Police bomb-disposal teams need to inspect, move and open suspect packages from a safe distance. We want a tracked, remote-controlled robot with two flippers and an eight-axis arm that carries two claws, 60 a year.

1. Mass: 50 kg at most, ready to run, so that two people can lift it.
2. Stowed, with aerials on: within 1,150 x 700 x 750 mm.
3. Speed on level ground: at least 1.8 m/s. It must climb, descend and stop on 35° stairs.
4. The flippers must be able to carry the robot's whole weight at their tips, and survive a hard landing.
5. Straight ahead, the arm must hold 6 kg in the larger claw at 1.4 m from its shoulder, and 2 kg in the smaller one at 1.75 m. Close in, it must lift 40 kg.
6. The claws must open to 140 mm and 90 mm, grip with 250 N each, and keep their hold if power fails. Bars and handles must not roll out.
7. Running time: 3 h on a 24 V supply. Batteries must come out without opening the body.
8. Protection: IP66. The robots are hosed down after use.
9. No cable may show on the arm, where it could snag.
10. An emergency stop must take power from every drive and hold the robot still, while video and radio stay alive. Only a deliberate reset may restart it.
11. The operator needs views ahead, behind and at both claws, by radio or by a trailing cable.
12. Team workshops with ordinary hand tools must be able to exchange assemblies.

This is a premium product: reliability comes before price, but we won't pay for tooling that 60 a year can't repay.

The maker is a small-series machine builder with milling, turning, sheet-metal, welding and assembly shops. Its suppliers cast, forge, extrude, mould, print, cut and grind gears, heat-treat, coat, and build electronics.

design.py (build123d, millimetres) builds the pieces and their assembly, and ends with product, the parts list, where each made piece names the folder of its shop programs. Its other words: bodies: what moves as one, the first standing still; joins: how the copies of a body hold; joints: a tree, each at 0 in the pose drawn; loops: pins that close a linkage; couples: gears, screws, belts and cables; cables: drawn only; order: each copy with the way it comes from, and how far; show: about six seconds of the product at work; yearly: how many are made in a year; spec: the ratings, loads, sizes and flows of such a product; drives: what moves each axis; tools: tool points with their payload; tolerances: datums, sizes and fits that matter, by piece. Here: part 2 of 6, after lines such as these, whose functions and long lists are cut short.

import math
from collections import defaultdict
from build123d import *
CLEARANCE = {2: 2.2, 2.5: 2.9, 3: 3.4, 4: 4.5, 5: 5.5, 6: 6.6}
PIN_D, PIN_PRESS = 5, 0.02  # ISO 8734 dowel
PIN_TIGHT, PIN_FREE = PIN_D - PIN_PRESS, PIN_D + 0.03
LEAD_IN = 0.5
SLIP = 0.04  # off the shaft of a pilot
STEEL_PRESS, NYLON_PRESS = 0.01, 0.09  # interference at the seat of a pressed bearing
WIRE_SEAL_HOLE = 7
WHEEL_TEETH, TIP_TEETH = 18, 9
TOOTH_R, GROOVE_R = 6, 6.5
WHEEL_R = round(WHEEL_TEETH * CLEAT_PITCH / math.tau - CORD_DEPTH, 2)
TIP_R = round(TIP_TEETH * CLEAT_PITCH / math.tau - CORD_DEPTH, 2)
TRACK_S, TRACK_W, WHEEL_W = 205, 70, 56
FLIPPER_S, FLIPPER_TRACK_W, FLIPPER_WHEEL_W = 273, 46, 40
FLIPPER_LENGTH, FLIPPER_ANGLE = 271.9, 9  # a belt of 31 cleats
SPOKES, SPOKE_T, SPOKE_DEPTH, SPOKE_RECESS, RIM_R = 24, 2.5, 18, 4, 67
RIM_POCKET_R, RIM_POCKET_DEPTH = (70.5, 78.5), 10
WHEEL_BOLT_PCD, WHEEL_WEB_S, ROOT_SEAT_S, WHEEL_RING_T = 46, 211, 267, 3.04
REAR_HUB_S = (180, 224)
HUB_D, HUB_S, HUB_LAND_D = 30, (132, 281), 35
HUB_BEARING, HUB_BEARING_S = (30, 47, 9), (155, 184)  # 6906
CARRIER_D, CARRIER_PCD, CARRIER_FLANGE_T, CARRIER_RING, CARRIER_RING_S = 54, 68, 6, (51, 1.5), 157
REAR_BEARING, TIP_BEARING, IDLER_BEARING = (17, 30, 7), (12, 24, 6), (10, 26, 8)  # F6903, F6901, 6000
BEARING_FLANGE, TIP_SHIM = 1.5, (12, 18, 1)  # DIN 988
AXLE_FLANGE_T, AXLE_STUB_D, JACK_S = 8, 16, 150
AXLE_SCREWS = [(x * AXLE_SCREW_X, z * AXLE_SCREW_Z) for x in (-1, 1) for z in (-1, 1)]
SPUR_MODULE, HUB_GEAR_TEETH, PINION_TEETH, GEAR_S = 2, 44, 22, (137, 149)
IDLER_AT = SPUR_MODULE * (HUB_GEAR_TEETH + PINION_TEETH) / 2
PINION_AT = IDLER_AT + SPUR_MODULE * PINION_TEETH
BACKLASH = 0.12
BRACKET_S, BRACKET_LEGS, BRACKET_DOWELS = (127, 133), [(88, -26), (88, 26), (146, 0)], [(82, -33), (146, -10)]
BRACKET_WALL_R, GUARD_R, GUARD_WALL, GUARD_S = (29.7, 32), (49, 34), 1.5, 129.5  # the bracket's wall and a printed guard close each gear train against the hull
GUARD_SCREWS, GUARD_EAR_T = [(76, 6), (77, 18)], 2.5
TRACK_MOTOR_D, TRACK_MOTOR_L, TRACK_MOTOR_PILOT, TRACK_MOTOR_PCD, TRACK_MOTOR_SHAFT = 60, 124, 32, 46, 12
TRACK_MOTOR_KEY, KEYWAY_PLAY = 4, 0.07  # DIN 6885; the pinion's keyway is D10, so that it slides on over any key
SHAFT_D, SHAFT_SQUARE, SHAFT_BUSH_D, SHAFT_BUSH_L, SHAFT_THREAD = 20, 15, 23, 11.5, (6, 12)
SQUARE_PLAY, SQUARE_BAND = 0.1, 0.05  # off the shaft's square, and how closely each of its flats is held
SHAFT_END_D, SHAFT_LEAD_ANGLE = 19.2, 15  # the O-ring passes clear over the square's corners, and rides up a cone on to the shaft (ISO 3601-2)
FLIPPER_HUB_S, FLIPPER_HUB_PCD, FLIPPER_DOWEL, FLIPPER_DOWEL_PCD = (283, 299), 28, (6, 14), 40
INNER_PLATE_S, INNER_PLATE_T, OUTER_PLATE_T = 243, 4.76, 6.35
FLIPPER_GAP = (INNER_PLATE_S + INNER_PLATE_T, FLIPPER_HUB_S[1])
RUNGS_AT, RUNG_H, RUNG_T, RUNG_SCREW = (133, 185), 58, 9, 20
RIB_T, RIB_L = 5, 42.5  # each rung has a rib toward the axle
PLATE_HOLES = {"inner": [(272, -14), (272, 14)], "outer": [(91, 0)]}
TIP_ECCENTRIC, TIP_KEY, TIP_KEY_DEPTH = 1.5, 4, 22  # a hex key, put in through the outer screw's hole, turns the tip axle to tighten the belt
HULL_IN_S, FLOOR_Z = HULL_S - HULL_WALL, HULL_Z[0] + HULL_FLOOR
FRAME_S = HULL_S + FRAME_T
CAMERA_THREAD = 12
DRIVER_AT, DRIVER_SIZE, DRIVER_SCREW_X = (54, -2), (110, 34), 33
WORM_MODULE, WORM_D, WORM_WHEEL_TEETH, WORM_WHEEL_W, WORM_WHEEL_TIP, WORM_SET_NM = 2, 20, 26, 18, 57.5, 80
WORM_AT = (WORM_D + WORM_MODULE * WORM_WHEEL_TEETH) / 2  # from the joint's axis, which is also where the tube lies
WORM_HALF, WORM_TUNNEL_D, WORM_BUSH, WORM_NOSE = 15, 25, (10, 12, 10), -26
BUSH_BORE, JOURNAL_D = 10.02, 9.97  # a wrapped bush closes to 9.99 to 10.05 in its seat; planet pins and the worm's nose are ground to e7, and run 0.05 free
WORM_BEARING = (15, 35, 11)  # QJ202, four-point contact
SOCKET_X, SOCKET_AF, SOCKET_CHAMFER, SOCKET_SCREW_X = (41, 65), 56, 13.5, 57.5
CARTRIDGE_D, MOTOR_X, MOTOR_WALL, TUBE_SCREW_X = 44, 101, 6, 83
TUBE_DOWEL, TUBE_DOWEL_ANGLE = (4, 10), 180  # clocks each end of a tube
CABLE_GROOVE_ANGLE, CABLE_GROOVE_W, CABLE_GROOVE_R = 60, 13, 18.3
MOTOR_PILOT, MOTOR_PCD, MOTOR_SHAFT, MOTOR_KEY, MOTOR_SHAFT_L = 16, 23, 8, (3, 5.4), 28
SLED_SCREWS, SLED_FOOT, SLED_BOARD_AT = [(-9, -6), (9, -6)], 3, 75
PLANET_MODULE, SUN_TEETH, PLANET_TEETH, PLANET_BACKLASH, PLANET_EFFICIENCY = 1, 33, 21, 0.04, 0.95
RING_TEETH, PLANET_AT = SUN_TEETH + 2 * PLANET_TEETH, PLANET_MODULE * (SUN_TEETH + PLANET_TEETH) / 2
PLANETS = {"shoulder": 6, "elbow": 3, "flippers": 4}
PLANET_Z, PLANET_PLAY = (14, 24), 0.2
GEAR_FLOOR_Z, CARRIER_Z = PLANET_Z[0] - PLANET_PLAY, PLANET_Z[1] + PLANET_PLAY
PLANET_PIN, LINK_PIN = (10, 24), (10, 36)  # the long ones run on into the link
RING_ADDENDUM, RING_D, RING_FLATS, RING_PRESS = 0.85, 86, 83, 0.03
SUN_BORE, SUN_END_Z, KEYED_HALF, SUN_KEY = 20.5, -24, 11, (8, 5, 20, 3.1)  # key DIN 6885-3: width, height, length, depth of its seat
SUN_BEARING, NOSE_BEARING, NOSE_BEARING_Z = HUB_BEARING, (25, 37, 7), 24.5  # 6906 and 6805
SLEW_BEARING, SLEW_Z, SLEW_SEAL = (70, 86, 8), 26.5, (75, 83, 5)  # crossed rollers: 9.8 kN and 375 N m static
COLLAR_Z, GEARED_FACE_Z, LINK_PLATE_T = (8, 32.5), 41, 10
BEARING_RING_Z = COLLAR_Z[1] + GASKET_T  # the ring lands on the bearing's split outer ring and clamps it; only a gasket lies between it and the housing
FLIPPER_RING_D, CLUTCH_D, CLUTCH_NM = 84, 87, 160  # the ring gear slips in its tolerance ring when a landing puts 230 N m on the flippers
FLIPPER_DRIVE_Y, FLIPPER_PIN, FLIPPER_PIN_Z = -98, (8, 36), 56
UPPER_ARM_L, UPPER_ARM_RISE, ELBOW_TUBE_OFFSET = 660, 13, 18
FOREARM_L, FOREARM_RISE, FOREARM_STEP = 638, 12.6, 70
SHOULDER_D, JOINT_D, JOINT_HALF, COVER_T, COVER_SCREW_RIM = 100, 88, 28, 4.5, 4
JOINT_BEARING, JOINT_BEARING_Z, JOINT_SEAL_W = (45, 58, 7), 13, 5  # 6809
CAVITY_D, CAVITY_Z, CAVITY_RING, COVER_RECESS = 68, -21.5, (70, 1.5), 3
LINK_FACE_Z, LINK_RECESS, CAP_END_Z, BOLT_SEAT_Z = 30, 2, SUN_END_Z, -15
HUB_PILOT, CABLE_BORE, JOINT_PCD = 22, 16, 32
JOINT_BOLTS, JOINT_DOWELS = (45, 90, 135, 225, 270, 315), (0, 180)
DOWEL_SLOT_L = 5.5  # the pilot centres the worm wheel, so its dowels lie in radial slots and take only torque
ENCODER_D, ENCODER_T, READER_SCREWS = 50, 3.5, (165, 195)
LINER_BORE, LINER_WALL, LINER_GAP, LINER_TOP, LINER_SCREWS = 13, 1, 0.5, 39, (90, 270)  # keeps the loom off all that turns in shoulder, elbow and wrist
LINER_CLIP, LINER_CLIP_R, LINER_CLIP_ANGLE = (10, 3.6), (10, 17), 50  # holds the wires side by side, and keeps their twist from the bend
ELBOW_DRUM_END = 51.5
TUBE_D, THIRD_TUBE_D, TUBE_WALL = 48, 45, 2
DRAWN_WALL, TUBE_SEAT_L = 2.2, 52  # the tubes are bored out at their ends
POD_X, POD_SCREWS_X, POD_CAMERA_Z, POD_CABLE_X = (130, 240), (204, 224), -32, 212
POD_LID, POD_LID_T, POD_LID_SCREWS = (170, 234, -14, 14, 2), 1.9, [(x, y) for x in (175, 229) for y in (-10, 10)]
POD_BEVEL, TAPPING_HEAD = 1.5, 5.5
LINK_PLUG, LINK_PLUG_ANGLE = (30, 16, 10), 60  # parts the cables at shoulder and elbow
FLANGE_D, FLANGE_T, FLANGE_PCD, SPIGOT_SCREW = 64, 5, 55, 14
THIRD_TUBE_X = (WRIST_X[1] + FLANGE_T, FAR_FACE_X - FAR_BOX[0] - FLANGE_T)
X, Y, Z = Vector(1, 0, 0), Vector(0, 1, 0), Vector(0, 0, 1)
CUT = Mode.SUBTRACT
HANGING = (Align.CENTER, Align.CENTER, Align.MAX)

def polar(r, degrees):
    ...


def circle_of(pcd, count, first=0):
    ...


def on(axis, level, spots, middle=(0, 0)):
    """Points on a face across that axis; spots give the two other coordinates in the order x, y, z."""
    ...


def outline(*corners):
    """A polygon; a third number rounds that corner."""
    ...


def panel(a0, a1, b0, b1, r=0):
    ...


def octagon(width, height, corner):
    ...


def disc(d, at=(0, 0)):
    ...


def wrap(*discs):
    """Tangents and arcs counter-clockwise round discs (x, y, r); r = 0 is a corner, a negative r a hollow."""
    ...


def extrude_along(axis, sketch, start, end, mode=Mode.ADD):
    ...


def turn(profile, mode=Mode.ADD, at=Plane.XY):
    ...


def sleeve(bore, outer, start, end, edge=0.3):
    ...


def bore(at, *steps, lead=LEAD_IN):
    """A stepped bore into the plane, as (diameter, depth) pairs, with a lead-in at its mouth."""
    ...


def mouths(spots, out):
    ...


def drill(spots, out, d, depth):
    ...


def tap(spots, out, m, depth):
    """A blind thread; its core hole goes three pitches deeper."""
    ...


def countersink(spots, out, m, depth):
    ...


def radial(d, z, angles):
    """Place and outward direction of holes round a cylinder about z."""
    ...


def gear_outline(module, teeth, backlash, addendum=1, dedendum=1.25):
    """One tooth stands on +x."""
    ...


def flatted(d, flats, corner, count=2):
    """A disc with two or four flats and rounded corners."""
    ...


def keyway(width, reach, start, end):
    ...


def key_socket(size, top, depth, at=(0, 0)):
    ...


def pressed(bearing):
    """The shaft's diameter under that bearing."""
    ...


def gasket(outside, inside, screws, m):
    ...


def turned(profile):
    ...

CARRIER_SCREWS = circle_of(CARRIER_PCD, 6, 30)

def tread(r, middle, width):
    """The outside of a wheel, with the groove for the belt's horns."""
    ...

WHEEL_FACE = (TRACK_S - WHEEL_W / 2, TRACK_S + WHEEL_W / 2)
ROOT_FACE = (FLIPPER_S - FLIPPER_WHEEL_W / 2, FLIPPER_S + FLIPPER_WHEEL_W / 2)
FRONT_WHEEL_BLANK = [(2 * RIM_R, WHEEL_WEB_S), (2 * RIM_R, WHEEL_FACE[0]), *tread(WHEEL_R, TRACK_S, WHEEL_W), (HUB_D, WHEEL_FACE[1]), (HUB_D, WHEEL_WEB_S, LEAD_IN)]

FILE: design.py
REAR_WHEEL_BLANK = [(REAR_BEARING[1] - NYLON_PRESS, REAR_HUB_S[0], LEAD_IN), (2 * RIM_R, REAR_HUB_S[0]), (2 * RIM_R, WHEEL_FACE[0]), *tread(WHEEL_R, TRACK_S, WHEEL_W),
                    (2 * RIM_R, WHEEL_FACE[1]), (2 * RIM_R, WHEEL_FACE[1] - SPOKE_RECESS), (42, WHEEL_FACE[1] - SPOKE_RECESS), (42, REAR_HUB_S[1]), (REAR_BEARING[1] - NYLON_PRESS, REAR_HUB_S[1], LEAD_IN)]
ROOT_WHEEL_BLANK = [(HUB_D, WHEEL_FACE[1], LEAD_IN), (60, WHEEL_FACE[1]), (60, ROOT_FACE[0]), *tread(WHEEL_R, FLIPPER_S, FLIPPER_WHEEL_W),
                    (2 * RIM_R, ROOT_FACE[1]), (2 * RIM_R, ROOT_FACE[1] - SPOKE_RECESS), (56, ROOT_FACE[1] - SPOKE_RECESS), (56, ROOT_SEAT_S), (HUB_D, ROOT_SEAT_S)]
TIP_BEARING_S = (FLIPPER_GAP[0] + TIP_SHIM[2] + 0.2, FLIPPER_GAP[1] - TIP_SHIM[2] - 0.2)
TIP_HUB_S = (TIP_BEARING_S[0] + BEARING_FLANGE, TIP_BEARING_S[1] - BEARING_FLANGE)
TIP_WHEEL_BLANK = [(TIP_BEARING[1] - NYLON_PRESS, TIP_HUB_S[0], LEAD_IN), (34, TIP_HUB_S[0]), (34, ROOT_FACE[0]), *tread(TIP_R, FLIPPER_S, FLIPPER_WHEEL_W),
                   (34, ROOT_FACE[1]), (34, TIP_HUB_S[1]), (TIP_BEARING[1] - NYLON_PRESS, TIP_HUB_S[1], LEAD_IN)]
WHEEL_BOLTS = circle_of(WHEEL_BOLT_PCD, 6, 30)


def tooth_grooves(r, teeth, faces, first):
    with BuildSketch() as grooves:
        with PolarLocations(r, teeth, first):
            Circle(GROOVE_R)
    extrude_along("z", grooves.sketch, *faces, CUT)


def spoked_rim(faces, hub_d, root_r):
    """Hollows a wheel from its inner face, leaves radial spokes and a ring of pockets at the outer one, and grooves the tread."""
    half = 180 / SPOKES
    apex = SPOKE_T / 2 / math.sin(math.radians(half))
    reach = RIM_R - 1.2 - apex
    window = outline((apex, 0, root_r), (apex + reach, -reach * math.tan(math.radians(half)), 2.6), (apex + reach, reach * math.tan(math.radians(half)), 2.6))
    pocket = outline((RIM_POCKET_R[0], -7.6, 2.6), (RIM_POCKET_R[1], -8.6, 2.6), (RIM_POCKET_R[1], 8.6, 2.6), (RIM_POCKET_R[0], 7.6, 2.6))
    with BuildSketch() as hollow:
        Circle(RIM_R)
        Circle(hub_d / 2, mode=CUT)
    extrude_along("z", hollow.sketch, faces[0], faces[1] - SPOKE_RECESS - SPOKE_DEPTH, CUT)
    with BuildSketch() as windows:
        with PolarLocations(0, SPOKES):
            add(window)
    extrude_along("z", windows.sketch, faces[1] - SPOKE_RECESS - SPOKE_DEPTH, faces[1], CUT)
    with BuildSketch() as pockets:
        with PolarLocations(0, SPOKES):
            add(pocket)
    extrude_along("z", pockets.sketch, faces[1] - RIM_POCKET_DEPTH, faces[1], CUT)
    tooth_grooves(WHEEL_R, WHEEL_TEETH, faces, 90)


def make_front_wheel():
    with BuildPart() as wheel:
        turn(FRONT_WHEEL_BLANK)
        spoked_rim(WHEEL_FACE, HUB_D, 3.3)
        drill(on("z", WHEEL_FACE[1], WHEEL_BOLTS), Z, CLEARANCE[5], WHEEL_W)
    return wheel.part


def make_rear_wheel():
    with BuildPart() as wheel:
        turn(REAR_WHEEL_BLANK)
        spoked_rim(WHEEL_FACE, 44, 2.6)
    return wheel.part


def make_root_wheel():
    with BuildPart() as wheel:
        turn(ROOT_WHEEL_BLANK)
        spoked_rim(ROOT_FACE, 60, 3.3)
        drill(on("z", ROOT_SEAT_S, WHEEL_BOLTS), Z, CLEARANCE[5], ROOT_SEAT_S - WHEEL_FACE[1])
    return wheel.part


def make_wheel_ring():  # spreads the bolts' load on the nylon
    with BuildPart() as ring:
        extrude_along("z", disc(55), 0, WHEEL_RING_T)
        drill([(0, 0, WHEEL_RING_T)], Z, HUB_D + 1, WHEEL_RING_T)
        drill(on("z", WHEEL_RING_T, WHEEL_BOLTS), Z, CLEARANCE[5], WHEEL_RING_T)
    return ring.part


def make_tip_wheel():
    with BuildPart() as wheel:
        turn(TIP_WHEEL_BLANK)
        tooth_grooves(TIP_R, TIP_TEETH, ROOT_FACE, 0)
    return wheel.part


# ================================================================ track drive
def ring_groove(d, groove_d, start, width):
    return [(d, start), (groove_d, start), (groove_d, start + width), (d, start + width)]


HUB_RING_S = HUB_BEARING_S[1] + HUB_BEARING[2]
CARRIER_END = HUB_RING_S + 10
CARRIER_PROFILE = [(43, HULL_IN_S), (CARRIER_D - SLIP, HULL_IN_S, LEAD_IN), *ring_groove(CARRIER_D - SLIP, CARRIER_D - 1.6 * CARRIER_RING[1], CARRIER_RING_S - 1, 2),
                   (CARRIER_D - SLIP, FRAME_S), (82, FRAME_S), (82, FRAME_S + CARRIER_FLANGE_T), (CARRIER_D + 1, FRAME_S + CARRIER_FLANGE_T),
                   (CARRIER_D + 1, CARRIER_END), (HUB_BEARING[1], CARRIER_END, LEAD_IN), *ring_groove(HUB_BEARING[1], 49.5, HUB_RING_S, 1.85)[::-1], (HUB_BEARING[1], HUB_BEARING_S[0]), (43, HUB_BEARING_S[0])]
HUB_SEAL_S, HUB_SEAT_D = HUB_S[1] - SHAFT_BUSH_L + BEARING_FLANGE - 2.6, pressed(HUB_BEARING)
DRIVE_HUB_PROFILE = [(SHAFT_D + 1, HUB_S[0]), (HUB_SEAT_D, HUB_S[0], LEAD_IN), *ring_groove(HUB_SEAT_D, 28.6, GEAR_S[0] - 1.6, 1.6), (HUB_SEAT_D, HUB_RING_S), (HUB_LAND_D, HUB_RING_S, LEAD_IN),
                     (HUB_LAND_D, WHEEL_WEB_S - 6), (57, WHEEL_WEB_S - 6), (57, WHEEL_WEB_S), (HUB_D - SLIP, WHEEL_WEB_S), (HUB_D - SLIP, HUB_S[1], LEAD_IN),
                     (SHAFT_BUSH_D, HUB_S[1], LEAD_IN), (SHAFT_BUSH_D, HUB_SEAL_S), (SHAFT_D + 1, HUB_SEAL_S)]
HUB_SPACER_PROFILE = sleeve(HUB_D + 0.2, 35, HUB_BEARING_S[0] + HUB_BEARING[2], HUB_BEARING_S[1])
HUB_KEY, HUB_KEY_S = (8, 5, 16, 3.1), (GEAR_S[0] + HUB_BEARING_S[0]) / 2  # DIN 6885-3, the low key for hollow shafts
HUB_GEAR_BORE = HUB_D + SLIP


def gear_tip(teeth):
    return SPUR_MODULE * (teeth + 2)


HUB_GEAR_BLANK = [(HUB_GEAR_BORE, GEAR_S[0], 0.3), (gear_tip(HUB_GEAR_TEETH), GEAR_S[0]), (gear_tip(HUB_GEAR_TEETH), GEAR_S[1]), (39, GEAR_S[1]), (39, HUB_BEARING_S[0]), (HUB_GEAR_BORE, HUB_BEARING_S[0], LEAD_IN)]
IDLER_BLANK = [(22, GEAR_S[0]), (gear_tip(PINION_TEETH), GEAR_S[0]), (gear_tip(PINION_TEETH), GEAR_S[1]), (IDLER_BEARING[1] - STEEL_PRESS, GEAR_S[1], LEAD_IN), (IDLER_BEARING[1] - STEEL_PRESS, GEAR_S[0] + 2), (22, GEAR_S[0] + 2)]
PINION_BLANK = [(TRACK_MOTOR_SHAFT, GEAR_S[0], LEAD_IN), (gear_tip(PINION_TEETH), GEAR_S[0]), (gear_tip(PINION_TEETH), GEAR_S[1]), (TRACK_MOTOR_SHAFT, GEAR_S[1])]
HUB_GEAR_KEYWAY, PINION_KEYWAY = (HUB_KEY[0], HUB_D / 2 + 2), (TRACK_MOTOR_KEY + KEYWAY_PLAY, TRACK_MOTOR_SHAFT / 2 + 1.8)


def key_seat(key, z, degrees=0):
    width, height, length, depth = key
    with BuildSketch() as seat:
        SlotOverall(length, width)
    extrude(Plane((*polar(HUB_D / 2 - depth, degrees), z), x_dir=Z, z_dir=(*polar(1, degrees), 0)) * seat.sketch, amount=height, mode=CUT)


def make_hub_carrier():
    with BuildPart() as carrier:
        turn(CARRIER_PROFILE)
        countersink(on("z", FRAME_S + CARRIER_FLANGE_T, CARRIER_SCREWS), Z, 5, CARRIER_FLANGE_T)
    return carrier.part


def make_drive_hub():
    with BuildPart() as hub:
        turn(DRIVE_HUB_PROFILE)
        drill(on("z", WHEEL_WEB_S, WHEEL_BOLTS), Z, 5, 6)
        key_seat(HUB_KEY, HUB_KEY_S)
    return hub.part


def make_hub_spacer():
    return turned(HUB_SPACER_PROFILE)


def cut_teeth(teeth, module=SPUR_MODULE, faces=GEAR_S, backlash=BACKLASH):
    with BuildSketch() as gaps:
        Circle(module * (teeth / 2 + 2))
        add(gear_outline(module, teeth, backlash), mode=CUT)
    extrude_along("z", gaps.sketch, *faces, CUT)


def make_hub_gear():
    with BuildPart() as gear:
        turn(HUB_GEAR_BLANK)
        cut_teeth(HUB_GEAR_TEETH)
        keyway(*HUB_GEAR_KEYWAY, GEAR_S[0], HUB_BEARING_S[0])
        drill(on("z", GEAR_S[1], circle_of(57, 9, 20)), Z, 15, GEAR_S[1] - GEAR_S[0])
    return gear.part


def make_idler():
    with BuildPart() as gear:
        turn(IDLER_BLANK)
        cut_teeth(PINION_TEETH)
    return gear.part


def make_pinion():
    with BuildPart() as gear:
        turn(PINION_BLANK)
        cut_teeth(PINION_TEETH)
        keyway(*PINION_KEYWAY, *GEAR_S)
    return gear.part


TRACK_MOTOR_SCREWS = circle_of(TRACK_MOTOR_PCD, 4)


def bracket_outline(gap=0):
    round_motor, r = (PINION_AT, 0, BRACKET_WALL_R[1] + gap), 6.5 + gap
    return wrap((IDLER_AT, 0, 10 + gap), (*BRACKET_DOWELS[0], r), round_motor, (*BRACKET_DOWELS[1], r), (*BRACKET_LEGS[2], r), round_motor, (*BRACKET_LEGS[1], r))


def make_motor_bracket():
    low, high = BRACKET_S
    with BuildPart() as bracket:
        extrude_along("z", bracket_outline(), low, high)
        with BuildSketch() as wall:
            add(bracket_outline())
            with Locations((IDLER_AT, 0), (PINION_AT, 0)):
                Circle(BRACKET_WALL_R[0], mode=CUT)
            fillet([v for v in wall.vertices() if abs(math.dist((v.X, v.Y), (IDLER_AT, 0)) - BRACKET_WALL_R[0]) < 0.01], 1)
        extrude_along("z", wall.sketch, high, HULL_IN_S)
        drill(on("z", high, GUARD_SCREWS), Z, 3, high - low)
        drill(on("z", HULL_IN_S, BRACKET_DOWELS), Z, PIN_FREE, 11)
        extrude_along("z", disc(15, (IDLER_AT, 0)), high, GEAR_S[0] + 2)
        tap(on("z", HULL_IN_S, BRACKET_LEGS), Z, 5, 11)
        drill([(IDLER_AT, 0, GEAR_S[0] + 2)], Z, 8, 12)
        bore(Plane((PINION_AT, 0, low), z_dir=-Z), (TRACK_MOTOR_PILOT, high - low))
        countersink(on("z", high, TRACK_MOTOR_SCREWS, (PINION_AT, 0)), Z, 5, high - low)
    return bracket.part


def make_gear_guard():
    """Keeps the grease on hub gear and idler, and the deck's leads off them. Its rim bears on the hull's wall, but for the corner."""
    (hub, idler), low = GUARD_R, BRACKET_S[0]
    with BuildPart() as guard:
        extrude_along("z", wrap((0, 0, hub), (IDLER_AT, 0, idler)), GUARD_S, HULL_IN_S)
        extrude_along("z", wrap((0, 0, hub - GUARD_WALL), (IDLER_AT, 0, idler - GUARD_WALL)), GUARD_S + GUARD_WALL, HULL_IN_S, CUT)
        extrude_along("z", outline((73, -hub), (PINION_AT, -hub), (PINION_AT, hub), (81, hub), (81, 0), (73, 0)), GUARD_S, HULL_IN_S, CUT)
        extrude_along("z", wrap(*[(*spot, 4) for spot in (*GUARD_SCREWS, (70, 26), (58, 14))]), low - GUARD_EAR_T, GUARD_S)
        extrude_along("z", bracket_outline(0.5), low, HULL_IN_S, CUT)
        extrude_along("z", panel(-hub, -28, -hub, hub), HULL_IN_S - 4.5, HULL_IN_S, CUT)
        drill([(0, 0, GUARD_S)], -Z, SHAFT_D + 2, GUARD_WALL)
        drill(on("z", low, GUARD_SCREWS), Z, CLEARANCE[3], GUARD_EAR_T)
    return guard.part


REAR_BEARING_S = (REAR_HUB_S[0] - BEARING_FLANGE, REAR_HUB_S[1] + BEARING_FLANGE)
REAR_AXLE_PROFILE = [(0, JACK_S - 9), (AXLE_STUB_D, JACK_S - 9, LEAD_IN), (AXLE_STUB_D, FRAME_S), (70, FRAME_S), (70, FRAME_S + AXLE_FLANGE_T), (21, FRAME_S + AXLE_FLANGE_T), (21, REAR_BEARING_S[0]),
                     (REAR_BEARING[0], REAR_BEARING_S[0]), (REAR_BEARING[0], REAR_BEARING_S[1] - 0.1, LEAD_IN), (0, REAR_BEARING_S[1] - 0.1)]
AXLE_SPACER_PROFILE = sleeve(REAR_BEARING[0] + 0.2, 21, REAR_BEARING_S[0] + REAR_BEARING[2], REAR_BEARING_S[1] - REAR_BEARING[2])


def make_rear_axle():
    with BuildPart() as axle:
        turn(REAR_AXLE_PROFILE)
        drill(on("z", FRAME_S + AXLE_FLANGE_T, AXLE_SCREWS), Z, 5, AXLE_FLANGE_T)
        tap([(0, 0, REAR_BEARING_S[1] - 0.1)], Z, 10, 20)
        drill([(AXLE_STUB_D / 2, 0, JACK_S)], X, 6, AXLE_STUB_D)
    return axle.part


def make_axle_spacer():
    return turned(AXLE_SPACER_PROFILE)


# ================================================================ flippers; x runs from the axle to the tip
SHAFT_HALF, SHAFT_FLATS = FLIPPER_HUB_S[1] - 0.1, SHAFT_SQUARE - SQUARE_PLAY
SHAFT_LEAD_S = FLIPPER_HUB_S[0] - (SHAFT_D - SHAFT_END_D) / 2 / math.tan(math.radians(SHAFT_LEAD_ANGLE))
SHAFT_END = [(SHAFT_D, SHAFT_LEAD_S), (SHAFT_END_D, FLIPPER_HUB_S[0]), (SHAFT_END_D, SHAFT_HALF, LEAD_IN), (0, SHAFT_HALF)]
FLIPPER_SHAFT_PROFILE = [*[(d, -s, *edge) for d, s, *edge in reversed(SHAFT_END)], *SHAFT_END]
FLIPPER_HUB_SCREWS = circle_of(FLIPPER_HUB_PCD, 4)
FLIPPER_DOWELS, FLIPPER_FLANGE_S = circle_of(FLIPPER_DOWEL_PCD, 4, 45), FLIPPER_HUB_S[1] + OUTER_PLATE_T - FLIPPER_DOWEL[1]  # the dowels carry the torque, the screws only hold the plate on
FLIPPER_HUB_BLANK = [(SHAFT_SQUARE, FLIPPER_HUB_S[0]), (37, FLIPPER_HUB_S[0], LEAD_IN), (37, FLIPPER_FLANGE_S), (51, FLIPPER_FLANGE_S, LEAD_IN), (51, FLIPPER_HUB_S[1], LEAD_IN), (SHAFT_SQUARE, FLIPPER_HUB_S[1])]
RIB_S = (FLIPPER_S - RIB_T / 2, FLIPPER_S + RIB_T / 2)
RUNG_SCREWS = [(x, y) for x in RUNGS_AT for y in (-RUNG_SCREW, RUNG_SCREW)]
TIP_SCREW = (FLIPPER_LENGTH, TIP_ECCENTRIC)
TIP_AXLE_PROFILE = [(0, FLIPPER_GAP[0]), (TIP_BEARING[0], FLIPPER_GAP[0], 0.3), (TIP_BEARING[0], FLIPPER_GAP[1], 0.3), (0, FLIPPER_GAP[1])]


def make_flipper_shaft():
    with BuildPart() as shaft:
        turn(FLIPPER_SHAFT_PROFILE)
        with BuildSketch() as flats:
            Rectangle(2 * SHAFT_D, 2 * SHAFT_D)
            Rectangle(SHAFT_FLATS, SHAFT_FLATS, mode=CUT)
        for side in (-1, 1):
            extrude_along("z", flats.sketch, side * FLIPPER_HUB_S[0], side * SHAFT_HALF, CUT)
            tap([(0, 0, side * SHAFT_HALF)], Z * side, *SHAFT_THREAD)
        drill([(0, SHAFT_D / 2, FLIPPER_DRIVE_Y + FLIPPER_PIN_Z)], Y, FLIPPER_PIN[0] + 0.02, SHAFT_D)
    return shaft.part


def make_flipper_hub():
    with BuildPart() as hub:
        turn(FLIPPER_HUB_BLANK)
        extrude_along("z", panel(-SHAFT_SQUARE / 2, SHAFT_SQUARE / 2, -SHAFT_SQUARE / 2, SHAFT_SQUARE / 2), *FLIPPER_HUB_S, CUT)
        drill(on("z", FLIPPER_HUB_S[1], FLIPPER_HUB_SCREWS), Z, 5, FLIPPER_HUB_S[1] - FLIPPER_HUB_S[0])
        drill(on("z", FLIPPER_HUB_S[1], FLIPPER_DOWELS), Z, FLIPPER_DOWEL[0] - PIN_PRESS, FLIPPER_HUB_S[1] - FLIPPER_HUB_S[0])
    return hub.part


def make_outer_plate():
    half = [(-36, 27, 28), (0, 54, 40), (68, 51, 90), (140, 36, 300), (295, 22, 14)]
    with BuildPart() as plate:
        extrude_along("z", outline(*[(x, -y, r) for x, y, r in half], *half[::-1]), 0, OUTER_PLATE_T)
        countersink(on("z", OUTER_PLATE_T, [(0, 0), TIP_SCREW]), Z, 6, OUTER_PLATE_T)
        countersink(on("z", OUTER_PLATE_T, FLIPPER_HUB_SCREWS), Z, 5, OUTER_PLATE_T)
        countersink(on("z", OUTER_PLATE_T, RUNG_SCREWS), Z, 4, OUTER_PLATE_T)
        drill(on("z", OUTER_PLATE_T, FLIPPER_DOWELS), Z, FLIPPER_DOWEL[0] + 0.02, OUTER_PLATE_T)
        drill(on("z", OUTER_PLATE_T, PLATE_HOLES["outer"]), Z, 3, OUTER_PLATE_T)
    return plate.part


def make_inner_plate():
    half = [(48, 47, 16), (140, 36, 300), (286, 23, 6)]
    with BuildPart() as plate:
        extrude_along("z", outline(*[(x, -y, r) for x, y, r in half], *half[::-1]), 0, INNER_PLATE_T)
        countersink(on("z", 0, [TIP_SCREW]), -Z, 5, INNER_PLATE_T)
        countersink(on("z", 0, RUNG_SCREWS), -Z, 4, INNER_PLATE_T)
        drill(on("z", 0, PLATE_HOLES["inner"]), -Z, 4, INNER_PLATE_T)
    return plate.part


def make_flipper_rung():
    with BuildPart() as rung:
        extrude_along("x", panel(-RUNG_H / 2, RUNG_H / 2, *FLIPPER_GAP), -RUNG_T / 2, RUNG_T / 2)
        extrude_along("x", panel(-RUNG_H / 2, RUNG_H / 2, *RIB_S), -RUNG_T / 2 - RIB_L, -RUNG_T / 2)
        for s0, s1 in ((FLIPPER_GAP[0] + 6, RIB_S[0] - 1.5), (RIB_S[1] + 1.5, FLIPPER_GAP[1] - 6)):  # windows
            extrude_along("x", panel(-14, 14, s0, s1, 7), -RUNG_T / 2, RUNG_T / 2, CUT)
        extrude_along("z", panel(1.5 - RIB_L, -RUNG_T, -22, 22, 7), *RIB_S, CUT)
        for s, out in zip(FLIPPER_GAP, (-Z, Z)):
            tap([(0, y, s) for y in (-RUNG_SCREW, RUNG_SCREW)], out, 4, 11)
    return rung.part


def make_tip_axle():
    with BuildPart() as axle:
        turn(TIP_AXLE_PROFILE)
        tap([(0, TIP_ECCENTRIC, FLIPPER_GAP[0])], -Z, 5, 11)
        tap([(0, TIP_ECCENTRIC, FLIPPER_GAP[1])], Z, 6, 12)
        drill([(0, TIP_ECCENTRIC, FLIPPER_GAP[1])], Z, TIP_KEY, TIP_KEY_DEPTH + 2)
        key_socket(TIP_KEY + 0.05, FLIPPER_GAP[1], TIP_KEY_DEPTH, (0, TIP_ECCENTRIC))
    return axle.part


# ================================================================ worm drive; z runs along the worm from the wheel's middle
WORM_NUT_X = SOCKET_X[0] + WORM_BEARING[2]
WORM_THREAD = (WORM_NUT_X + 0.5, WORM_NUT_X + 7)  # M15 x 1 for a KM 2 lock nut
WORM_END, WORM_BORE_END = MOTOR_X - MOTOR_WALL - 1, MOTOR_X - MOTOR_SHAFT_L - 1
WHEEL_HALF = WORM_WHEEL_W / 2
CARTRIDGE_PROFILE = [(WORM_BEARING[1], SOCKET_X[0], LEAD_IN), (CARTRIDGE_D - SLIP, SOCKET_X[0], LEAD_IN), (CARTRIDGE_D - SLIP, MOTOR_X, 1), (MOTOR_PILOT, MOTOR_X, LEAD_IN),
                     (MOTOR_PILOT, MOTOR_X - MOTOR_WALL), (29.5, MOTOR_X - MOTOR_WALL), (29.5, WORM_NUT_X), (WORM_BEARING[1], WORM_NUT_X)]
SOCKET_ANGLES = (0, 90, 270)
MOTOR_SCREWS = circle_of(MOTOR_PCD, 4, 45)
BOLT_SPOTS, DOWEL_SPOTS = ([polar(JOINT_PCD / 2, a) for a in angles] for angles in (JOINT_BOLTS, JOINT_DOWELS))

def make_worm():
    """Worm and wheels are drawn to their pitch surfaces."""
    journal, neck = JOURNAL_D, WORM_D - 2.7 * WORM_MODULE
    with BuildPart() as worm:
        turn([(0, WORM_NOSE), (journal, WORM_NOSE, LEAD_IN), (journal, -WORM_HALF), (WORM_D, -WORM_HALF, 1), (WORM_D, WORM_HALF, 1), (neck, WORM_HALF), (neck, SOCKET_X[0] - 5),
              (21, SOCKET_X[0] - 5), (21, SOCKET_X[0]), (WORM_BEARING[0], SOCKET_X[0]), *ring_groove(WORM_BEARING[0], 13.5, WORM_THREAD[0] - 2, 2),
              (WORM_BEARING[0], WORM_THREAD[1] - 0.8), (13.6, WORM_THREAD[1]), (13.6, WORM_END), (MOTOR_SHAFT, WORM_END, 0.3), (MOTOR_SHAFT, WORM_BORE_END), (0, WORM_BORE_END)])
        keyway(*MOTOR_KEY, WORM_BORE_END, WORM_END)
    return worm.part


def throated_rim(bore_d):
    turn([(bore_d, -WHEEL_HALF, LEAD_IN), (WORM_WHEEL_TIP, -WHEEL_HALF, 1.5), (WORM_WHEEL_TIP, WHEEL_HALF, 1.5), (bore_d, WHEEL_HALF, LEAD_IN)])
    Torus(WORM_AT, WORM_D / 2 + 0.1, mode=CUT)


def bolt_holes(start, end):
    drill(on("z", end, BOLT_SPOTS), Z, CLEARANCE[5], end - start)


def make_worm_wheel():
    with BuildPart() as wheel:
        throated_rim(HUB_PILOT)
        bolt_holes(-WHEEL_HALF, WHEEL_HALF)
        with BuildSketch() as slots:
            with PolarLocations(JOINT_PCD / 2, len(JOINT_DOWELS), JOINT_DOWELS[0]):
                SlotOverall(DOWEL_SLOT_L, PIN_FREE)
        extrude_along("z", slots.sketch, -WHEEL_HALF, WHEEL_HALF, CUT)
    return wheel.part


def make_keyed_worm_wheel():
    width, reach = HUB_GEAR_KEYWAY
    with BuildPart() as wheel:
        throated_rim(HUB_GEAR_BORE + 2 * LEAD_IN)
        turn(sleeve(HUB_GEAR_BORE, 40, -KEYED_HALF, KEYED_HALF))
        extrude_along("z", panel(-reach, reach, -width / 2, width / 2), -KEYED_HALF, KEYED_HALF, CUT)
    return wheel.part


def make_worm_cartridge():
    with BuildPart() as cartridge:
        turn(CARTRIDGE_PROFILE)
        extrude_along("z", panel(-CARTRIDGE_D, -CABLE_GROOVE_R, -CABLE_GROOVE_W / 2, CABLE_GROOVE_W / 2), SOCKET_X[0], MOTOR_X, CUT)
        drill(on("z", MOTOR_X, MOTOR_SCREWS), Z, CLEARANCE[3], MOTOR_WALL)
        for z in (SOCKET_SCREW_X, TUBE_SCREW_X):
            for spot, out in radial(CARTRIDGE_D, z, [a - CABLE_GROOVE_ANGLE for a in SOCKET_ANGLES]):
                drill([spot], out, 5, 9)
        for spot, out in radial(CARTRIDGE_D, TUBE_SCREW_X, [TUBE_DOWEL_ANGLE - CABLE_GROOVE_ANGLE]):
            drill([spot], out, TUBE_DOWEL[0] - PIN_PRESS, 9)
    return cartridge.part


# ================================================================ planetary stage; z is the joint's axis, from the worm wheel's middle
def planet_gear_tip(teeth):
    return PLANET_MODULE * (teeth + 2)


SUN_SEAT_D, NOSE_SEAT_D, NOSE_END_Z = pressed(SUN_BEARING), pressed(NOSE_BEARING), NOSE_BEARING_Z + NOSE_BEARING[2]
SUN_BEARING_Z, SUN_TEETH_Z = -KEYED_HALF - SUN_BEARING[2], (KEYED_HALF, PLANET_Z[1])
SUN_BLANK = [(SUN_BORE, SUN_END_Z, 1.5), (SUN_SEAT_D, SUN_END_Z, LEAD_IN), (SUN_SEAT_D, SUN_TEETH_Z[0]), (planet_gear_tip(SUN_TEETH), SUN_TEETH_Z[0]), (planet_gear_tip(SUN_TEETH), SUN_TEETH_Z[1]),
             (28, SUN_TEETH_Z[1]), (28, NOSE_BEARING_Z), (NOSE_SEAT_D, NOSE_BEARING_Z), (NOSE_SEAT_D, NOSE_END_Z, 0.3), (SUN_BORE, NOSE_END_Z, 1)]
PLANET_BLANK = [(WORM_BUSH[1], PLANET_Z[0], 0.3), (planet_gear_tip(PLANET_TEETH), PLANET_Z[0]), (planet_gear_tip(PLANET_TEETH), PLANET_Z[1]), (WORM_BUSH[1], PLANET_Z[1], 0.3)]
RING_BORE, RING_RELIEF_D = PLANET_MODULE * (RING_TEETH - 2 * RING_ADDENDUM), PLANET_MODULE * (RING_TEETH + 3.5)
RING_BLANK = [(RING_BORE, GEAR_FLOOR_Z), (RING_D + RING_PRESS, GEAR_FLOOR_Z), (RING_D + RING_PRESS, SLEW_Z), (RING_RELIEF_D, SLEW_Z), (RING_RELIEF_D, PLANET_Z[1]), (RING_BORE, PLANET_Z[1])]
FLIPPER_RING_BLANK = [(RING_BORE, GEAR_FLOOR_Z), (FLIPPER_RING_D, GEAR_FLOOR_Z, 1), (FLIPPER_RING_D, PLANET_Z[1], 0.3), (RING_BORE, PLANET_Z[1])]
SLEW_TOP_Z, SLEW_SEAT_D = SLEW_Z + SLEW_BEARING[2], pressed(SLEW_BEARING)
NOSE_SEAT = [(33.5, NOSE_END_Z), (NOSE_BEARING[1], NOSE_END_Z), (NOSE_BEARING[1], CARRIER_Z, 0.3)]
PLANET_CARRIER_PROFILE = [(SLEW_SEAL[0], CARRIER_Z, 0.3), (SLEW_SEAL[0], SLEW_Z), (SLEW_SEAT_D, SLEW_Z), (SLEW_SEAT_D, GEARED_FACE_Z, LEAD_IN), (33.5, GEARED_FACE_Z, LEAD_IN), *NOSE_SEAT]
SEAL_SLEEVE_PROFILE = sleeve(SLEW_SEAT_D - 0.03, SLEW_SEAL[0], SLEW_TOP_Z, GEARED_FACE_Z)
BEARING_RING_TOP = GEARED_FACE_Z - 0.5
SLEW_SEAL_Z = BEARING_RING_TOP - SLEW_SEAL[2]
BEARING_RING_PROFILE = [(RING_D, BEARING_RING_Z, 0.3), (SHOULDER_D, BEARING_RING_Z, 0.3), (SHOULDER_D, BEARING_RING_TOP, 0.3), (SLEW_SEAL[1], BEARING_RING_TOP, 0.3), (SLEW_SEAL[1], SLEW_SEAL_Z),
                        (79.5, SLEW_SEAL_Z), (79.5, SLEW_TOP_Z), (RING_D, SLEW_TOP_Z)]
BEARING_RING_SCREWS = circle_of(SHOULDER_D - 2 * COVER_SCREW_RIM, 12, 15)
CARRIER_BOLTS, LINK_PINS = circle_of(2 * PLANET_AT, 6, 30), circle_of(2 * PLANET_AT, 3)


def make_sun_gear():
    with BuildPart() as gear:
        turn(SUN_BLANK)
        cut_teeth(SUN_TEETH, PLANET_MODULE, SUN_TEETH_Z, PLANET_BACKLASH)
        for degrees in (0, 180):
            key_seat(SUN_KEY, 0, degrees)
    return gear.part


def make_planet_gear():
    with BuildPart() as gear:
        turn(PLANET_BLANK)
        cut_teeth(PLANET_TEETH, PLANET_MODULE, PLANET_Z, PLANET_BACKLASH)
    return gear.part


def pin_profile(d, length):
    """The planet runs on the thinner end; the rest is pressed into the carrier."""
    return [(0, 0), (JOURNAL_D, 0, LEAD_IN), (JOURNAL_D, WORM_BUSH[2]), (d, WORM_BUSH[2]), (d, length, LEAD_IN), (0, length)]


def make_planet_pin():
    return turned(pin_profile(*PLANET_PIN))


def make_link_pin():
    return turned(pin_profile(*LINK_PIN))


def inner_teeth():
    """The room between a ring gear's teeth, with a gap on +x."""
    return gear_outline(PLANET_MODULE, RING_TEETH, -PLANET_BACKLASH, 1.25, RING_ADDENDUM)


def ring_flats(more=0):
    """Four flats carry the ring gear's torque into the housing; one of them looks toward the worm's socket."""
    return Rot(0, 0, 25) * flatted(RING_D + more, RING_FLATS + more, 10, 4)


def make_ring_gear():
    with BuildPart() as gear:
        turn(RING_BLANK)
        extrude_along("z", ring_flats(RING_PRESS), GEAR_FLOOR_Z, SLEW_Z, Mode.INTERSECT)
        extrude_along("z", inner_teeth(), GEAR_FLOOR_Z, PLANET_Z[1], CUT)
    return gear.part


def make_flipper_ring_gear():
    with BuildPart() as gear:
        turn(FLIPPER_RING_BLANK)
        extrude_along("z", inner_teeth(), GEAR_FLOOR_Z, PLANET_Z[1], CUT)
    return gear.part


def make_planet_carrier():
    with BuildPart() as carrier:
        turn(PLANET_CARRIER_PROFILE)
        drill(on("z", GEARED_FACE_Z, circle_of(2 * PLANET_AT, PLANETS["shoulder"])), Z, PLANET_PIN[0] - PIN_PRESS, GEARED_FACE_Z - CARRIER_Z)
        drill(on("z", GEARED_FACE_Z, CARRIER_BOLTS), Z, 6, GEARED_FACE_Z - CARRIER_Z)
    return carrier.part


def make_seal_sleeve():
    return turned(SEAL_SLEEVE_PROFILE)


def make_bearing_ring():
    with BuildPart() as ring:
        turn(BEARING_RING_PROFILE)
        countersink(on("z", BEARING_RING_TOP, BEARING_RING_SCREWS), Z, 3, BEARING_RING_TOP - BEARING_RING_Z)
    return ring.part


def make_ring_gasket():
    return gasket(disc(SHOULDER_D), disc(RING_D + 0.2), BEARING_RING_SCREWS, 3)


def sun_seats(top):
    """Room for the worm wheel, and the seat of the sun's rear bearing."""
    bore(Plane.XY.offset(top), (JOINT_BEARING[1], top + WHEEL_HALF + 1), (SUN_BEARING[1], top - SUN_BEARING_Z), (SUN_BEARING[1] - 4, top + JOINT_HALF))


def carrier_face(at, thick):
    """Where a link takes a planet carrier: six M6, three pins and the cable bore."""
    drill([at.from_local_coords(p) for p in CARRIER_BOLTS], at.z_dir, CLEARANCE[6], thick)
    drill([at.from_local_coords(p) for p in LINK_PINS], at.z_dir, LINK_PIN[0] + 0.03, thick)
    drill([at.origin], at.z_dir, SUN_BORE, thick)


# ================================================================ housings; z is the joint's axis, x runs along the tube, and the worm lies at +y
def worm_socket():
    """Seats of cartridge and nose bush, and the tunnel between them."""
    mouth = SOCKET_X[1]
    bore(Plane((mouth, WORM_AT, 0), z_dir=X), (CARTRIDGE_D, mouth - SOCKET_X[0]), (WORM_TUNNEL_D, mouth + WORM_HALF + 0.5), (WORM_BUSH[1], mouth - WORM_NOSE + 0.5))


def socket_screws(offset, half, angles, way=1):
    """Heads of the screws that hold a cartridge in its socket, and which way they look."""
    return [(Vector(SOCKET_SCREW_X, offset, 0) + out * half, out) for out in (Vector(0, *polar(way, a)) for a in angles)]


def socket_chamfers(offset, inner_from, outer_from):
    """Makes the socket eight-sided; each pair of chamfers starts at its own x."""
    half, way = SOCKET_AF / 2, math.copysign(1, offset)
    for side, start in ((-way, inner_from), (way, outer_from)):
        for z in (-half, half):
            corner = offset + side * (half - SOCKET_CHAMFER)
            extrude_along("x", outline((corner, z), (corner + side * half, z), (corner + side * half, 0)), start, SOCKET_X[1], CUT)


def hollow_beside(r, y, fillet_r=6.5):
    """The fillet between a drum and the straight side of its socket at that y."""
    centre = y - fillet_r
    return math.sqrt((r + fillet_r) ** 2 - centre**2), centre, -fillet_r


def cover_screws(d):
    return circle_of(d - 2 * COVER_SCREW_RIM, 8, 22.5)


def link_face(at):
    """Where a link takes a joint's hub: recess, six threads, two dowel holes and the cable bore."""
    floor = at.offset(-LINK_RECESS)
    bore(at, (JOINT_BEARING[0] + 0.05, LINK_RECESS), lead=0.3)
    tap([floor.from_local_coords(p) for p in BOLT_SPOTS], at.z_dir, 5, 10)
    drill([floor.from_local_coords(p) for p in DOWEL_SPOTS], at.z_dir, PIN_FREE, 10)
    drill([floor.origin], at.z_dir, CABLE_BORE, 15)


JOINT_RING_Z = JOINT_BEARING_Z + JOINT_BEARING[2]
NOSE_BOSS = (-16, WORM_AT, 16.5)  # round the worm's nose: x, y and radius
READER_SPOTS, LINER_SPOTS = ([polar(CAVITY_D / 2 - 2.5, a) for a in angles] for angles in (READER_SCREWS, LINER_SCREWS))
LINER_Z = (SUN_END_Z - LINER_GAP - LINER_WALL, SUN_END_Z - LINER_GAP)  # its flange
# from the cover's cavity to the cartridge's groove: diameter, start and end
WRIST_DUCT = (7.5, Vector(19, 21, -25), Vector(SOCKET_X[0] + 1, 26.8, -16.2))
GEARED_DUCT = (10, Vector(11, 19.2, -26.5), Vector(SOCKET_X[0] + 1, 26.3, -16.8))


def drum_outline(d):
    near, far = WORM_AT - SOCKET_AF / 2, WORM_AT + SOCKET_AF / 2
    return wrap((0, 0, d / 2), hollow_beside(d / 2, near), (SOCKET_X[1], near, 0), (SOCKET_X[1], far, 0), (SOCKET_X[0] - 4, far - 10, 10), NOSE_BOSS)


def drum_and_socket(d, inner_chamfer_x, duct):
    """What the housings of shoulder, elbow and wrist share."""
    half, (duct_d, start, end) = SOCKET_AF / 2, duct
    extrude_along("z", drum_outline(d), -JOINT_HALF, JOINT_HALF)
    socket_chamfers(WORM_AT, inner_chamfer_x, -d)
    extrude_along("z", disc(CAVITY_D), -JOINT_HALF, CAVITY_Z, CUT)
    for spot, out in socket_screws(WORM_AT, half, SOCKET_ANGLES):
        countersink([spot], out, 5, 8)
    tap(on("z", -JOINT_HALF, cover_screws(d)), -Z, 3, 6.5)
    tap(on("z", CAVITY_Z, READER_SPOTS + LINER_SPOTS), -Z, 2.5, 6)
    depth = (start - end).length + 1.5
    turn([(0, 0), (duct_d, 0), (duct_d, -depth), (0, -depth - 0.3 * duct_d)], CUT, Plane(start, z_dir=start - end))


def make_joint_housing():
    with BuildPart() as housing:
        drum_and_socket(JOINT_D, JOINT_D / 2, WRIST_DUCT)
        bore(Plane.XY.offset(JOINT_HALF), (JOINT_BEARING[1], JOINT_HALF + JOINT_RING_Z), (JOINT_BEARING[1] - 4, 2 * JOINT_HALF))
        extrude_along("z", disc(61), JOINT_RING_Z, JOINT_RING_Z + 2.15, CUT)  # DIN 472 groove
        worm_socket()
    return housing.part


def geared_housing(d):
    low, top = COLLAR_Z
    with BuildPart() as housing:
        extrude_along("z", disc(SHOULDER_D), low, top)
        extrude_along("z", drum_outline(SHOULDER_D), low, JOINT_HALF)
        drum_and_socket(d, SHOULDER_D / 2, GEARED_DUCT)
        bore(Plane.XY.offset(top), (RING_D, top - SLEW_Z), lead=0.3)
        extrude_along("z", ring_flats(), GEAR_FLOOR_Z, SLEW_Z, CUT)
        sun_seats(GEAR_FLOOR_Z)
        worm_socket()
        tap(on("z", top, BEARING_RING_SCREWS), Z, 3, 9)
    return housing.part


def make_shoulder_housing():
    return geared_housing(SHOULDER_D)


def make_elbow_housing():
    return geared_housing(JOINT_D)


def cover_blank(d):
    return [(0, COVER_RECESS), (CAVITY_D - 2, COVER_RECESS), (CAVITY_D - 2, 0), (d, 0), (d, COVER_T, 0.4), (0, COVER_T)]


def cover(d):
    inside, cord = CAVITY_RING
    with BuildPart() as lid:
        turn(cover_blank(d))
        with BuildSketch():
            Circle(inside / 2 + 1.85)
            Circle(inside / 2 - 0.25, mode=CUT)
        extrude(amount=0.78 * cord, mode=CUT)
        countersink(on("z", COVER_T, cover_screws(d)), Z, 3, COVER_T)
    return lid.part


def make_shoulder_cover():
    return cover(SHOULDER_D)


def make_joint_cover():
    return cover(JOINT_D)


def make_cable_liner():
    """A tube that stands still in the turning sun or hub; its flange and skirt cover the encoder ring, but for a gap at the reader."""
    (low, high), (width, height), wall = LINER_Z, LINER_CLIP, LINER_WALL
    tube_d, skirt_d, half, roof, way = LINER_BORE + 2 * wall, ENCODER_D + 2 * LINER_GAP, width / 2, low - height, Vector(*polar(1, LINER_CLIP_ANGLE))
    with BuildPart() as liner:
        turn([(LINER_BORE, low, 1.2), (skirt_d + 2 * wall, low, 0.6), (skirt_d + 2 * wall, CAVITY_Z), (skirt_d, CAVITY_Z), (skirt_d, high), (tube_d, high, 0.8), (tube_d, LINER_TOP), (LINER_BORE, LINER_TOP)])
        fillet(liner.edges().group_by(Axis.Z)[-1], 0.45)
        with BuildSketch() as gap:
            add(outline((0, 0), polar(CAVITY_D, READER_SCREWS[0] - 11), polar(CAVITY_D, READER_SCREWS[1] + 11)))
            Circle(ENCODER_D / 2, mode=CUT)
        extrude_along("z", gap.sketch, low, CAVITY_Z, CUT)
        with BuildSketch() as ears:
            with Locations(*LINER_SPOTS):
                Rectangle(12, 16)
            Circle(CAVITY_D / 2 - 0.15, mode=Mode.INTERSECT)
            Circle(skirt_d / 2, mode=CUT)
        extrude_along("z", ears.sketch, high, CAVITY_Z)
        drill(on("z", CAVITY_Z, LINER_SPOTS), Z, CLEARANCE[2.5], CAVITY_Z - high)
        hook = outline((half + wall, low), (half + wall, roof - wall, 1), (-half - wall, roof - wall, 0.4), (-half - wall, roof + 1.2, 0.4), (-half, roof + 1.2, 0.4), (-half, roof), (half, roof), (half, low))
        extrude(Plane(way * LINER_CLIP_R[0], x_dir=Z.cross(way), z_dir=way) * hook, amount=LINER_CLIP_R[1] - LINER_CLIP_R[0], dir=way)
    return liner.part


HUB_END_Z, JOINT_SEAT_D = LINK_FACE_Z + LINK_RECESS, pressed(JOINT_BEARING)
OUTPUT_HUB_PROFILE = [(CABLE_BORE, 3, LEAD_IN), (HUB_PILOT - SLIP, 3, LEAD_IN), (HUB_PILOT - SLIP, WHEEL_HALF), (48, WHEEL_HALF), (48, JOINT_BEARING_Z), (JOINT_SEAT_D, JOINT_BEARING_Z),
                      (JOINT_SEAT_D, HUB_END_Z, LEAD_IN), (CABLE_BORE, HUB_END_Z, 1)]
CAP_HUB_PROFILE = [(CABLE_BORE, CAP_END_Z, 1), (JOINT_SEAT_D, CAP_END_Z, LEAD_IN), (JOINT_SEAT_D, -JOINT_BEARING_Z), (48, -JOINT_BEARING_Z), (48, -WHEEL_HALF),
                   (HUB_PILOT - SLIP, -WHEEL_HALF), (HUB_PILOT - SLIP, -3, LEAD_IN), (CABLE_BORE, -3, LEAD_IN)]


def make_output_hub():
    with BuildPart() as hub:
        turn(OUTPUT_HUB_PROFILE)
        bolt_holes(WHEEL_HALF, HUB_END_Z)
        drill(on("z", HUB_END_Z, DOWEL_SPOTS), Z, PIN_TIGHT, HUB_END_Z - WHEEL_HALF)
    return hub.part


def make_cap_hub():
    with BuildPart() as hub:
        turn(CAP_HUB_PROFILE)
        bolt_holes(CAP_END_Z, -WHEEL_HALF)
        drill(on("z", CAP_END_Z, BOLT_SPOTS), -Z, 9, BOLT_SEAT_Z - CAP_END_Z)
    return hub.part


DRUM_FACE_Z = GEARED_FACE_Z - FOREARM_STEP
DRUM_FLOOR_Z, DRUM_PLUG_R = DRUM_FACE_Z + LINK_PLATE_T + 6, 19.5


def make_elbow_drum():
    half, r = SOCKET_AF / 2, JOINT_D / 2
    x, y, fillet_r = hollow_beside(r, ELBOW_TUBE_OFFSET - half)
    with BuildPart() as drum:
        extrude_along("z", wrap((0, 0, r), (SOCKET_X[0] - 4, 10 - ELBOW_TUBE_OFFSET - half, 10), (SOCKET_X[1], -ELBOW_TUBE_OFFSET - half, 0),
                                (SOCKET_X[1], half - ELBOW_TUBE_OFFSET, 0), (x, -y, fillet_r)), -half, half)
        socket_chamfers(-ELBOW_TUBE_OFFSET, r, r)
        extrude_along("z", disc(JOINT_D), half, ELBOW_DRUM_END)
        extrude_along("z", disc(SLEW_SEAL[0] + 2), DRUM_FACE_Z, -half)
        extrude_along("z", disc(CAVITY_D), DRUM_FLOOR_Z, ELBOW_DRUM_END, CUT)  # room for the link plug, and for the cables to twist
        carrier_face(Plane((0, 0, DRUM_FACE_Z), x_dir=X, z_dir=-Z), DRUM_FLOOR_Z - DRUM_FACE_Z)
        drill(on("z", DRUM_FLOOR_Z, CARRIER_BOLTS), Z, 11, DRUM_FLOOR_Z - DRUM_FACE_Z - LINK_PLATE_T)
        tap(on("z", DRUM_FLOOR_Z, [polar(DRUM_PLUG_R, LINK_PLUG_ANGLE)]), Z, 3, 7)
        bore(Plane((SOCKET_X[1], -ELBOW_TUBE_OFFSET, 0), z_dir=X), (CARTRIDGE_D, SOCKET_X[1] - SOCKET_X[0]), (WORM_TUNNEL_D - 2, 52))
        for spot, out in socket_screws(-ELBOW_TUBE_OFFSET, half, SOCKET_ANGLES, -1):
            countersink([spot], out, 5, 8)
        tap(on("z", ELBOW_DRUM_END, cover_screws(JOINT_D)), Z, 3, 6.5)
    return drum.part


TUBE_SLEEVE_PROFILE = sleeve(32, CARTRIDGE_D - SLIP, SOCKET_X[0], MOTOR_X, LEAD_IN)


def make_tube_sleeve():
    with BuildPart() as spigot:
        turn(TUBE_SLEEVE_PROFILE)
        for z in (SOCKET_SCREW_X, TUBE_SCREW_X):
            for spot, out in radial(CARTRIDGE_D, z, SOCKET_ANGLES):
                drill([spot], out, 5, 8)
        for spot, out in radial(CARTRIDGE_D, TUBE_SCREW_X, [TUBE_DOWEL_ANGLE]):
            drill([spot], out, TUBE_DOWEL[0] - PIN_PRESS, 8)
    return spigot.part


UPPER_TUBE, FOREARM_TUBE = ((TUBE_D, SOCKET_X[1], length - SOCKET_X[1]) for length in (UPPER_ARM_L, FOREARM_L))
THIRD_TUBE = (THIRD_TUBE_D, *THIRD_TUBE_X)


def tube_profile(d, start, end):
    seat, drawn = d - 2 * TUBE_WALL, d - 2 * DRAWN_WALL
    return [(seat, start), (d, start), (d, end), (seat, end), (seat, end - TUBE_SEAT_L + 1), (drawn, end - TUBE_SEAT_L), (drawn, start + TUBE_SEAT_L), (seat, start + TUBE_SEAT_L - 1)]


def tube(d, start, end, holes):
    with BuildPart() as piece:
        turn(tube_profile(d, start, end))
        for z, angles, size in holes:
            for spot, out in radial(d, z, angles):
                drill([spot], out, size, 2 * TUBE_WALL)
    return piece.part


def tube_end(z, mirrored=False):
    """Three screws and the dowel."""
    return [(z, [180 - a if mirrored else a for a in angles], d) for angles, d in ((SOCKET_ANGLES, CLEARANCE[5]), ([TUBE_DOWEL_ANGLE], TUBE_DOWEL[0] + 0.02))]


def make_upper_tube():
    return tube(*UPPER_TUBE, tube_end(TUBE_SCREW_X) + tube_end(UPPER_ARM_L - TUBE_SCREW_X))


def make_forearm_tube():
    """From the wrist to the elbow, whose worm lies on the other side."""
    holes = [*tube_end(TUBE_SCREW_X), *tube_end(FOREARM_L - TUBE_SCREW_X, True), (POD_CABLE_X, [270], WIRE_SEAL_HOLE), *[(z, [180], 2.3) for z in POD_SCREWS_X]]
    return tube(*FOREARM_TUBE, holes)


SPIGOT_ANGLES = (60, 180, 300)


def make_third_tube():
    start, end = THIRD_TUBE_X
    return tube(*THIRD_TUBE, [(z, SPIGOT_ANGLES, CLEARANCE[4]) for z in (start + SPIGOT_SCREW, end - SPIGOT_SCREW)])


def make_board_sled():
    with BuildPart() as sled:
        extrude_along("z", outline((-13.5, 0, 2), (-13.5, -10, 3), (13.5, -10, 3), (13.5, 0, 2)), 0, SLED_FOOT)
        extrude_along("z", panel(-4.5, 4.5, -10, -5, 1), 0, SLED_BOARD_AT + DRIVER_SCREW_X + 5)
        posts = [(0, -1, SLED_BOARD_AT + way * DRIVER_SCREW_X) for way in (-1, 1)]
        with mouths(posts, Y):
            Cylinder(3.5, 5, align=HANGING)
        drill(posts, Y, 2.3, 9)
        drill(on("z", SLED_FOOT, SLED_SCREWS), Z, CLEARANCE[3], SLED_FOOT)
    return sled.part


POD_LID_Z = POD_CAMERA_Z - 9 + POD_LID_T


def make_camera_pod():
    """Slides on the forearm; x runs along the tube and y down."""
    front, rear = POD_X
    with BuildPart() as pod:
        extrude_along("x", octagon(SOCKET_AF - 1, SOCKET_AF - 1, SOCKET_CHAMFER), front + 8, rear)
        chamfer(pod.faces().sort_by(Axis.X)[-1].edges(), POD_BEVEL)
        extrude_along("z", outline((front, -10, 2), (front + 38, -18, 30), (rear - 2, -18, 3), (rear - 2, 18, 3), (front + 38, 18, 30), (front, 10, 2)), POD_CAMERA_Z - 9, -16)
        chamfer(pod.faces().sort_by(Axis.Z)[0].edges(), POD_BEVEL)
        extrude_along("z", outline((front + 10, -8, 2), (front + 36, -14, 2), (front + 36, 14, 2), (front + 10, 8, 2)), POD_CAMERA_Z - 9, POD_CAMERA_Z - 8.2, CUT)
        extrude_along("z", panel(*POD_LID), POD_CAMERA_Z - 9, POD_LID_Z, CUT)
        extrude_along("y", panel(front + 12, front + 56, -14, 6, 5), -SOCKET_AF, 0, CUT)
        extrude_along("y", panel(POD_SCREWS_X[0] + 5, POD_SCREWS_X[1] - 5, -8, 8, 1), -SOCKET_AF, 1.3 - SOCKET_AF / 2, CUT)
        drill([(rear, 0, 0)], X, TUBE_D + 0.4, rear - front)
        drill([(front, 0, POD_CAMERA_Z)], -X, CAMERA_THREAD + 0.3, 32)
        extrude_along("z", panel(front + 30, POD_CABLE_X + 10, -7, 7, 2), POD_CAMERA_Z - 5, -20, CUT)  # cable way
        extrude_along("z", panel(POD_LID[0] + 3, POD_CABLE_X + 10, -7, 7, 2), POD_LID_Z, -20, CUT)  # under the lid, the lead is plugged and its seal pushed in
        drill(on("z", POD_LID_Z, POD_LID_SCREWS), -Z, 2.3, 10)
        drill([(x, -SOCKET_AF / 2, 0) for x in POD_SCREWS_X], -Y, CLEARANCE[3], 8)
    return pod.part
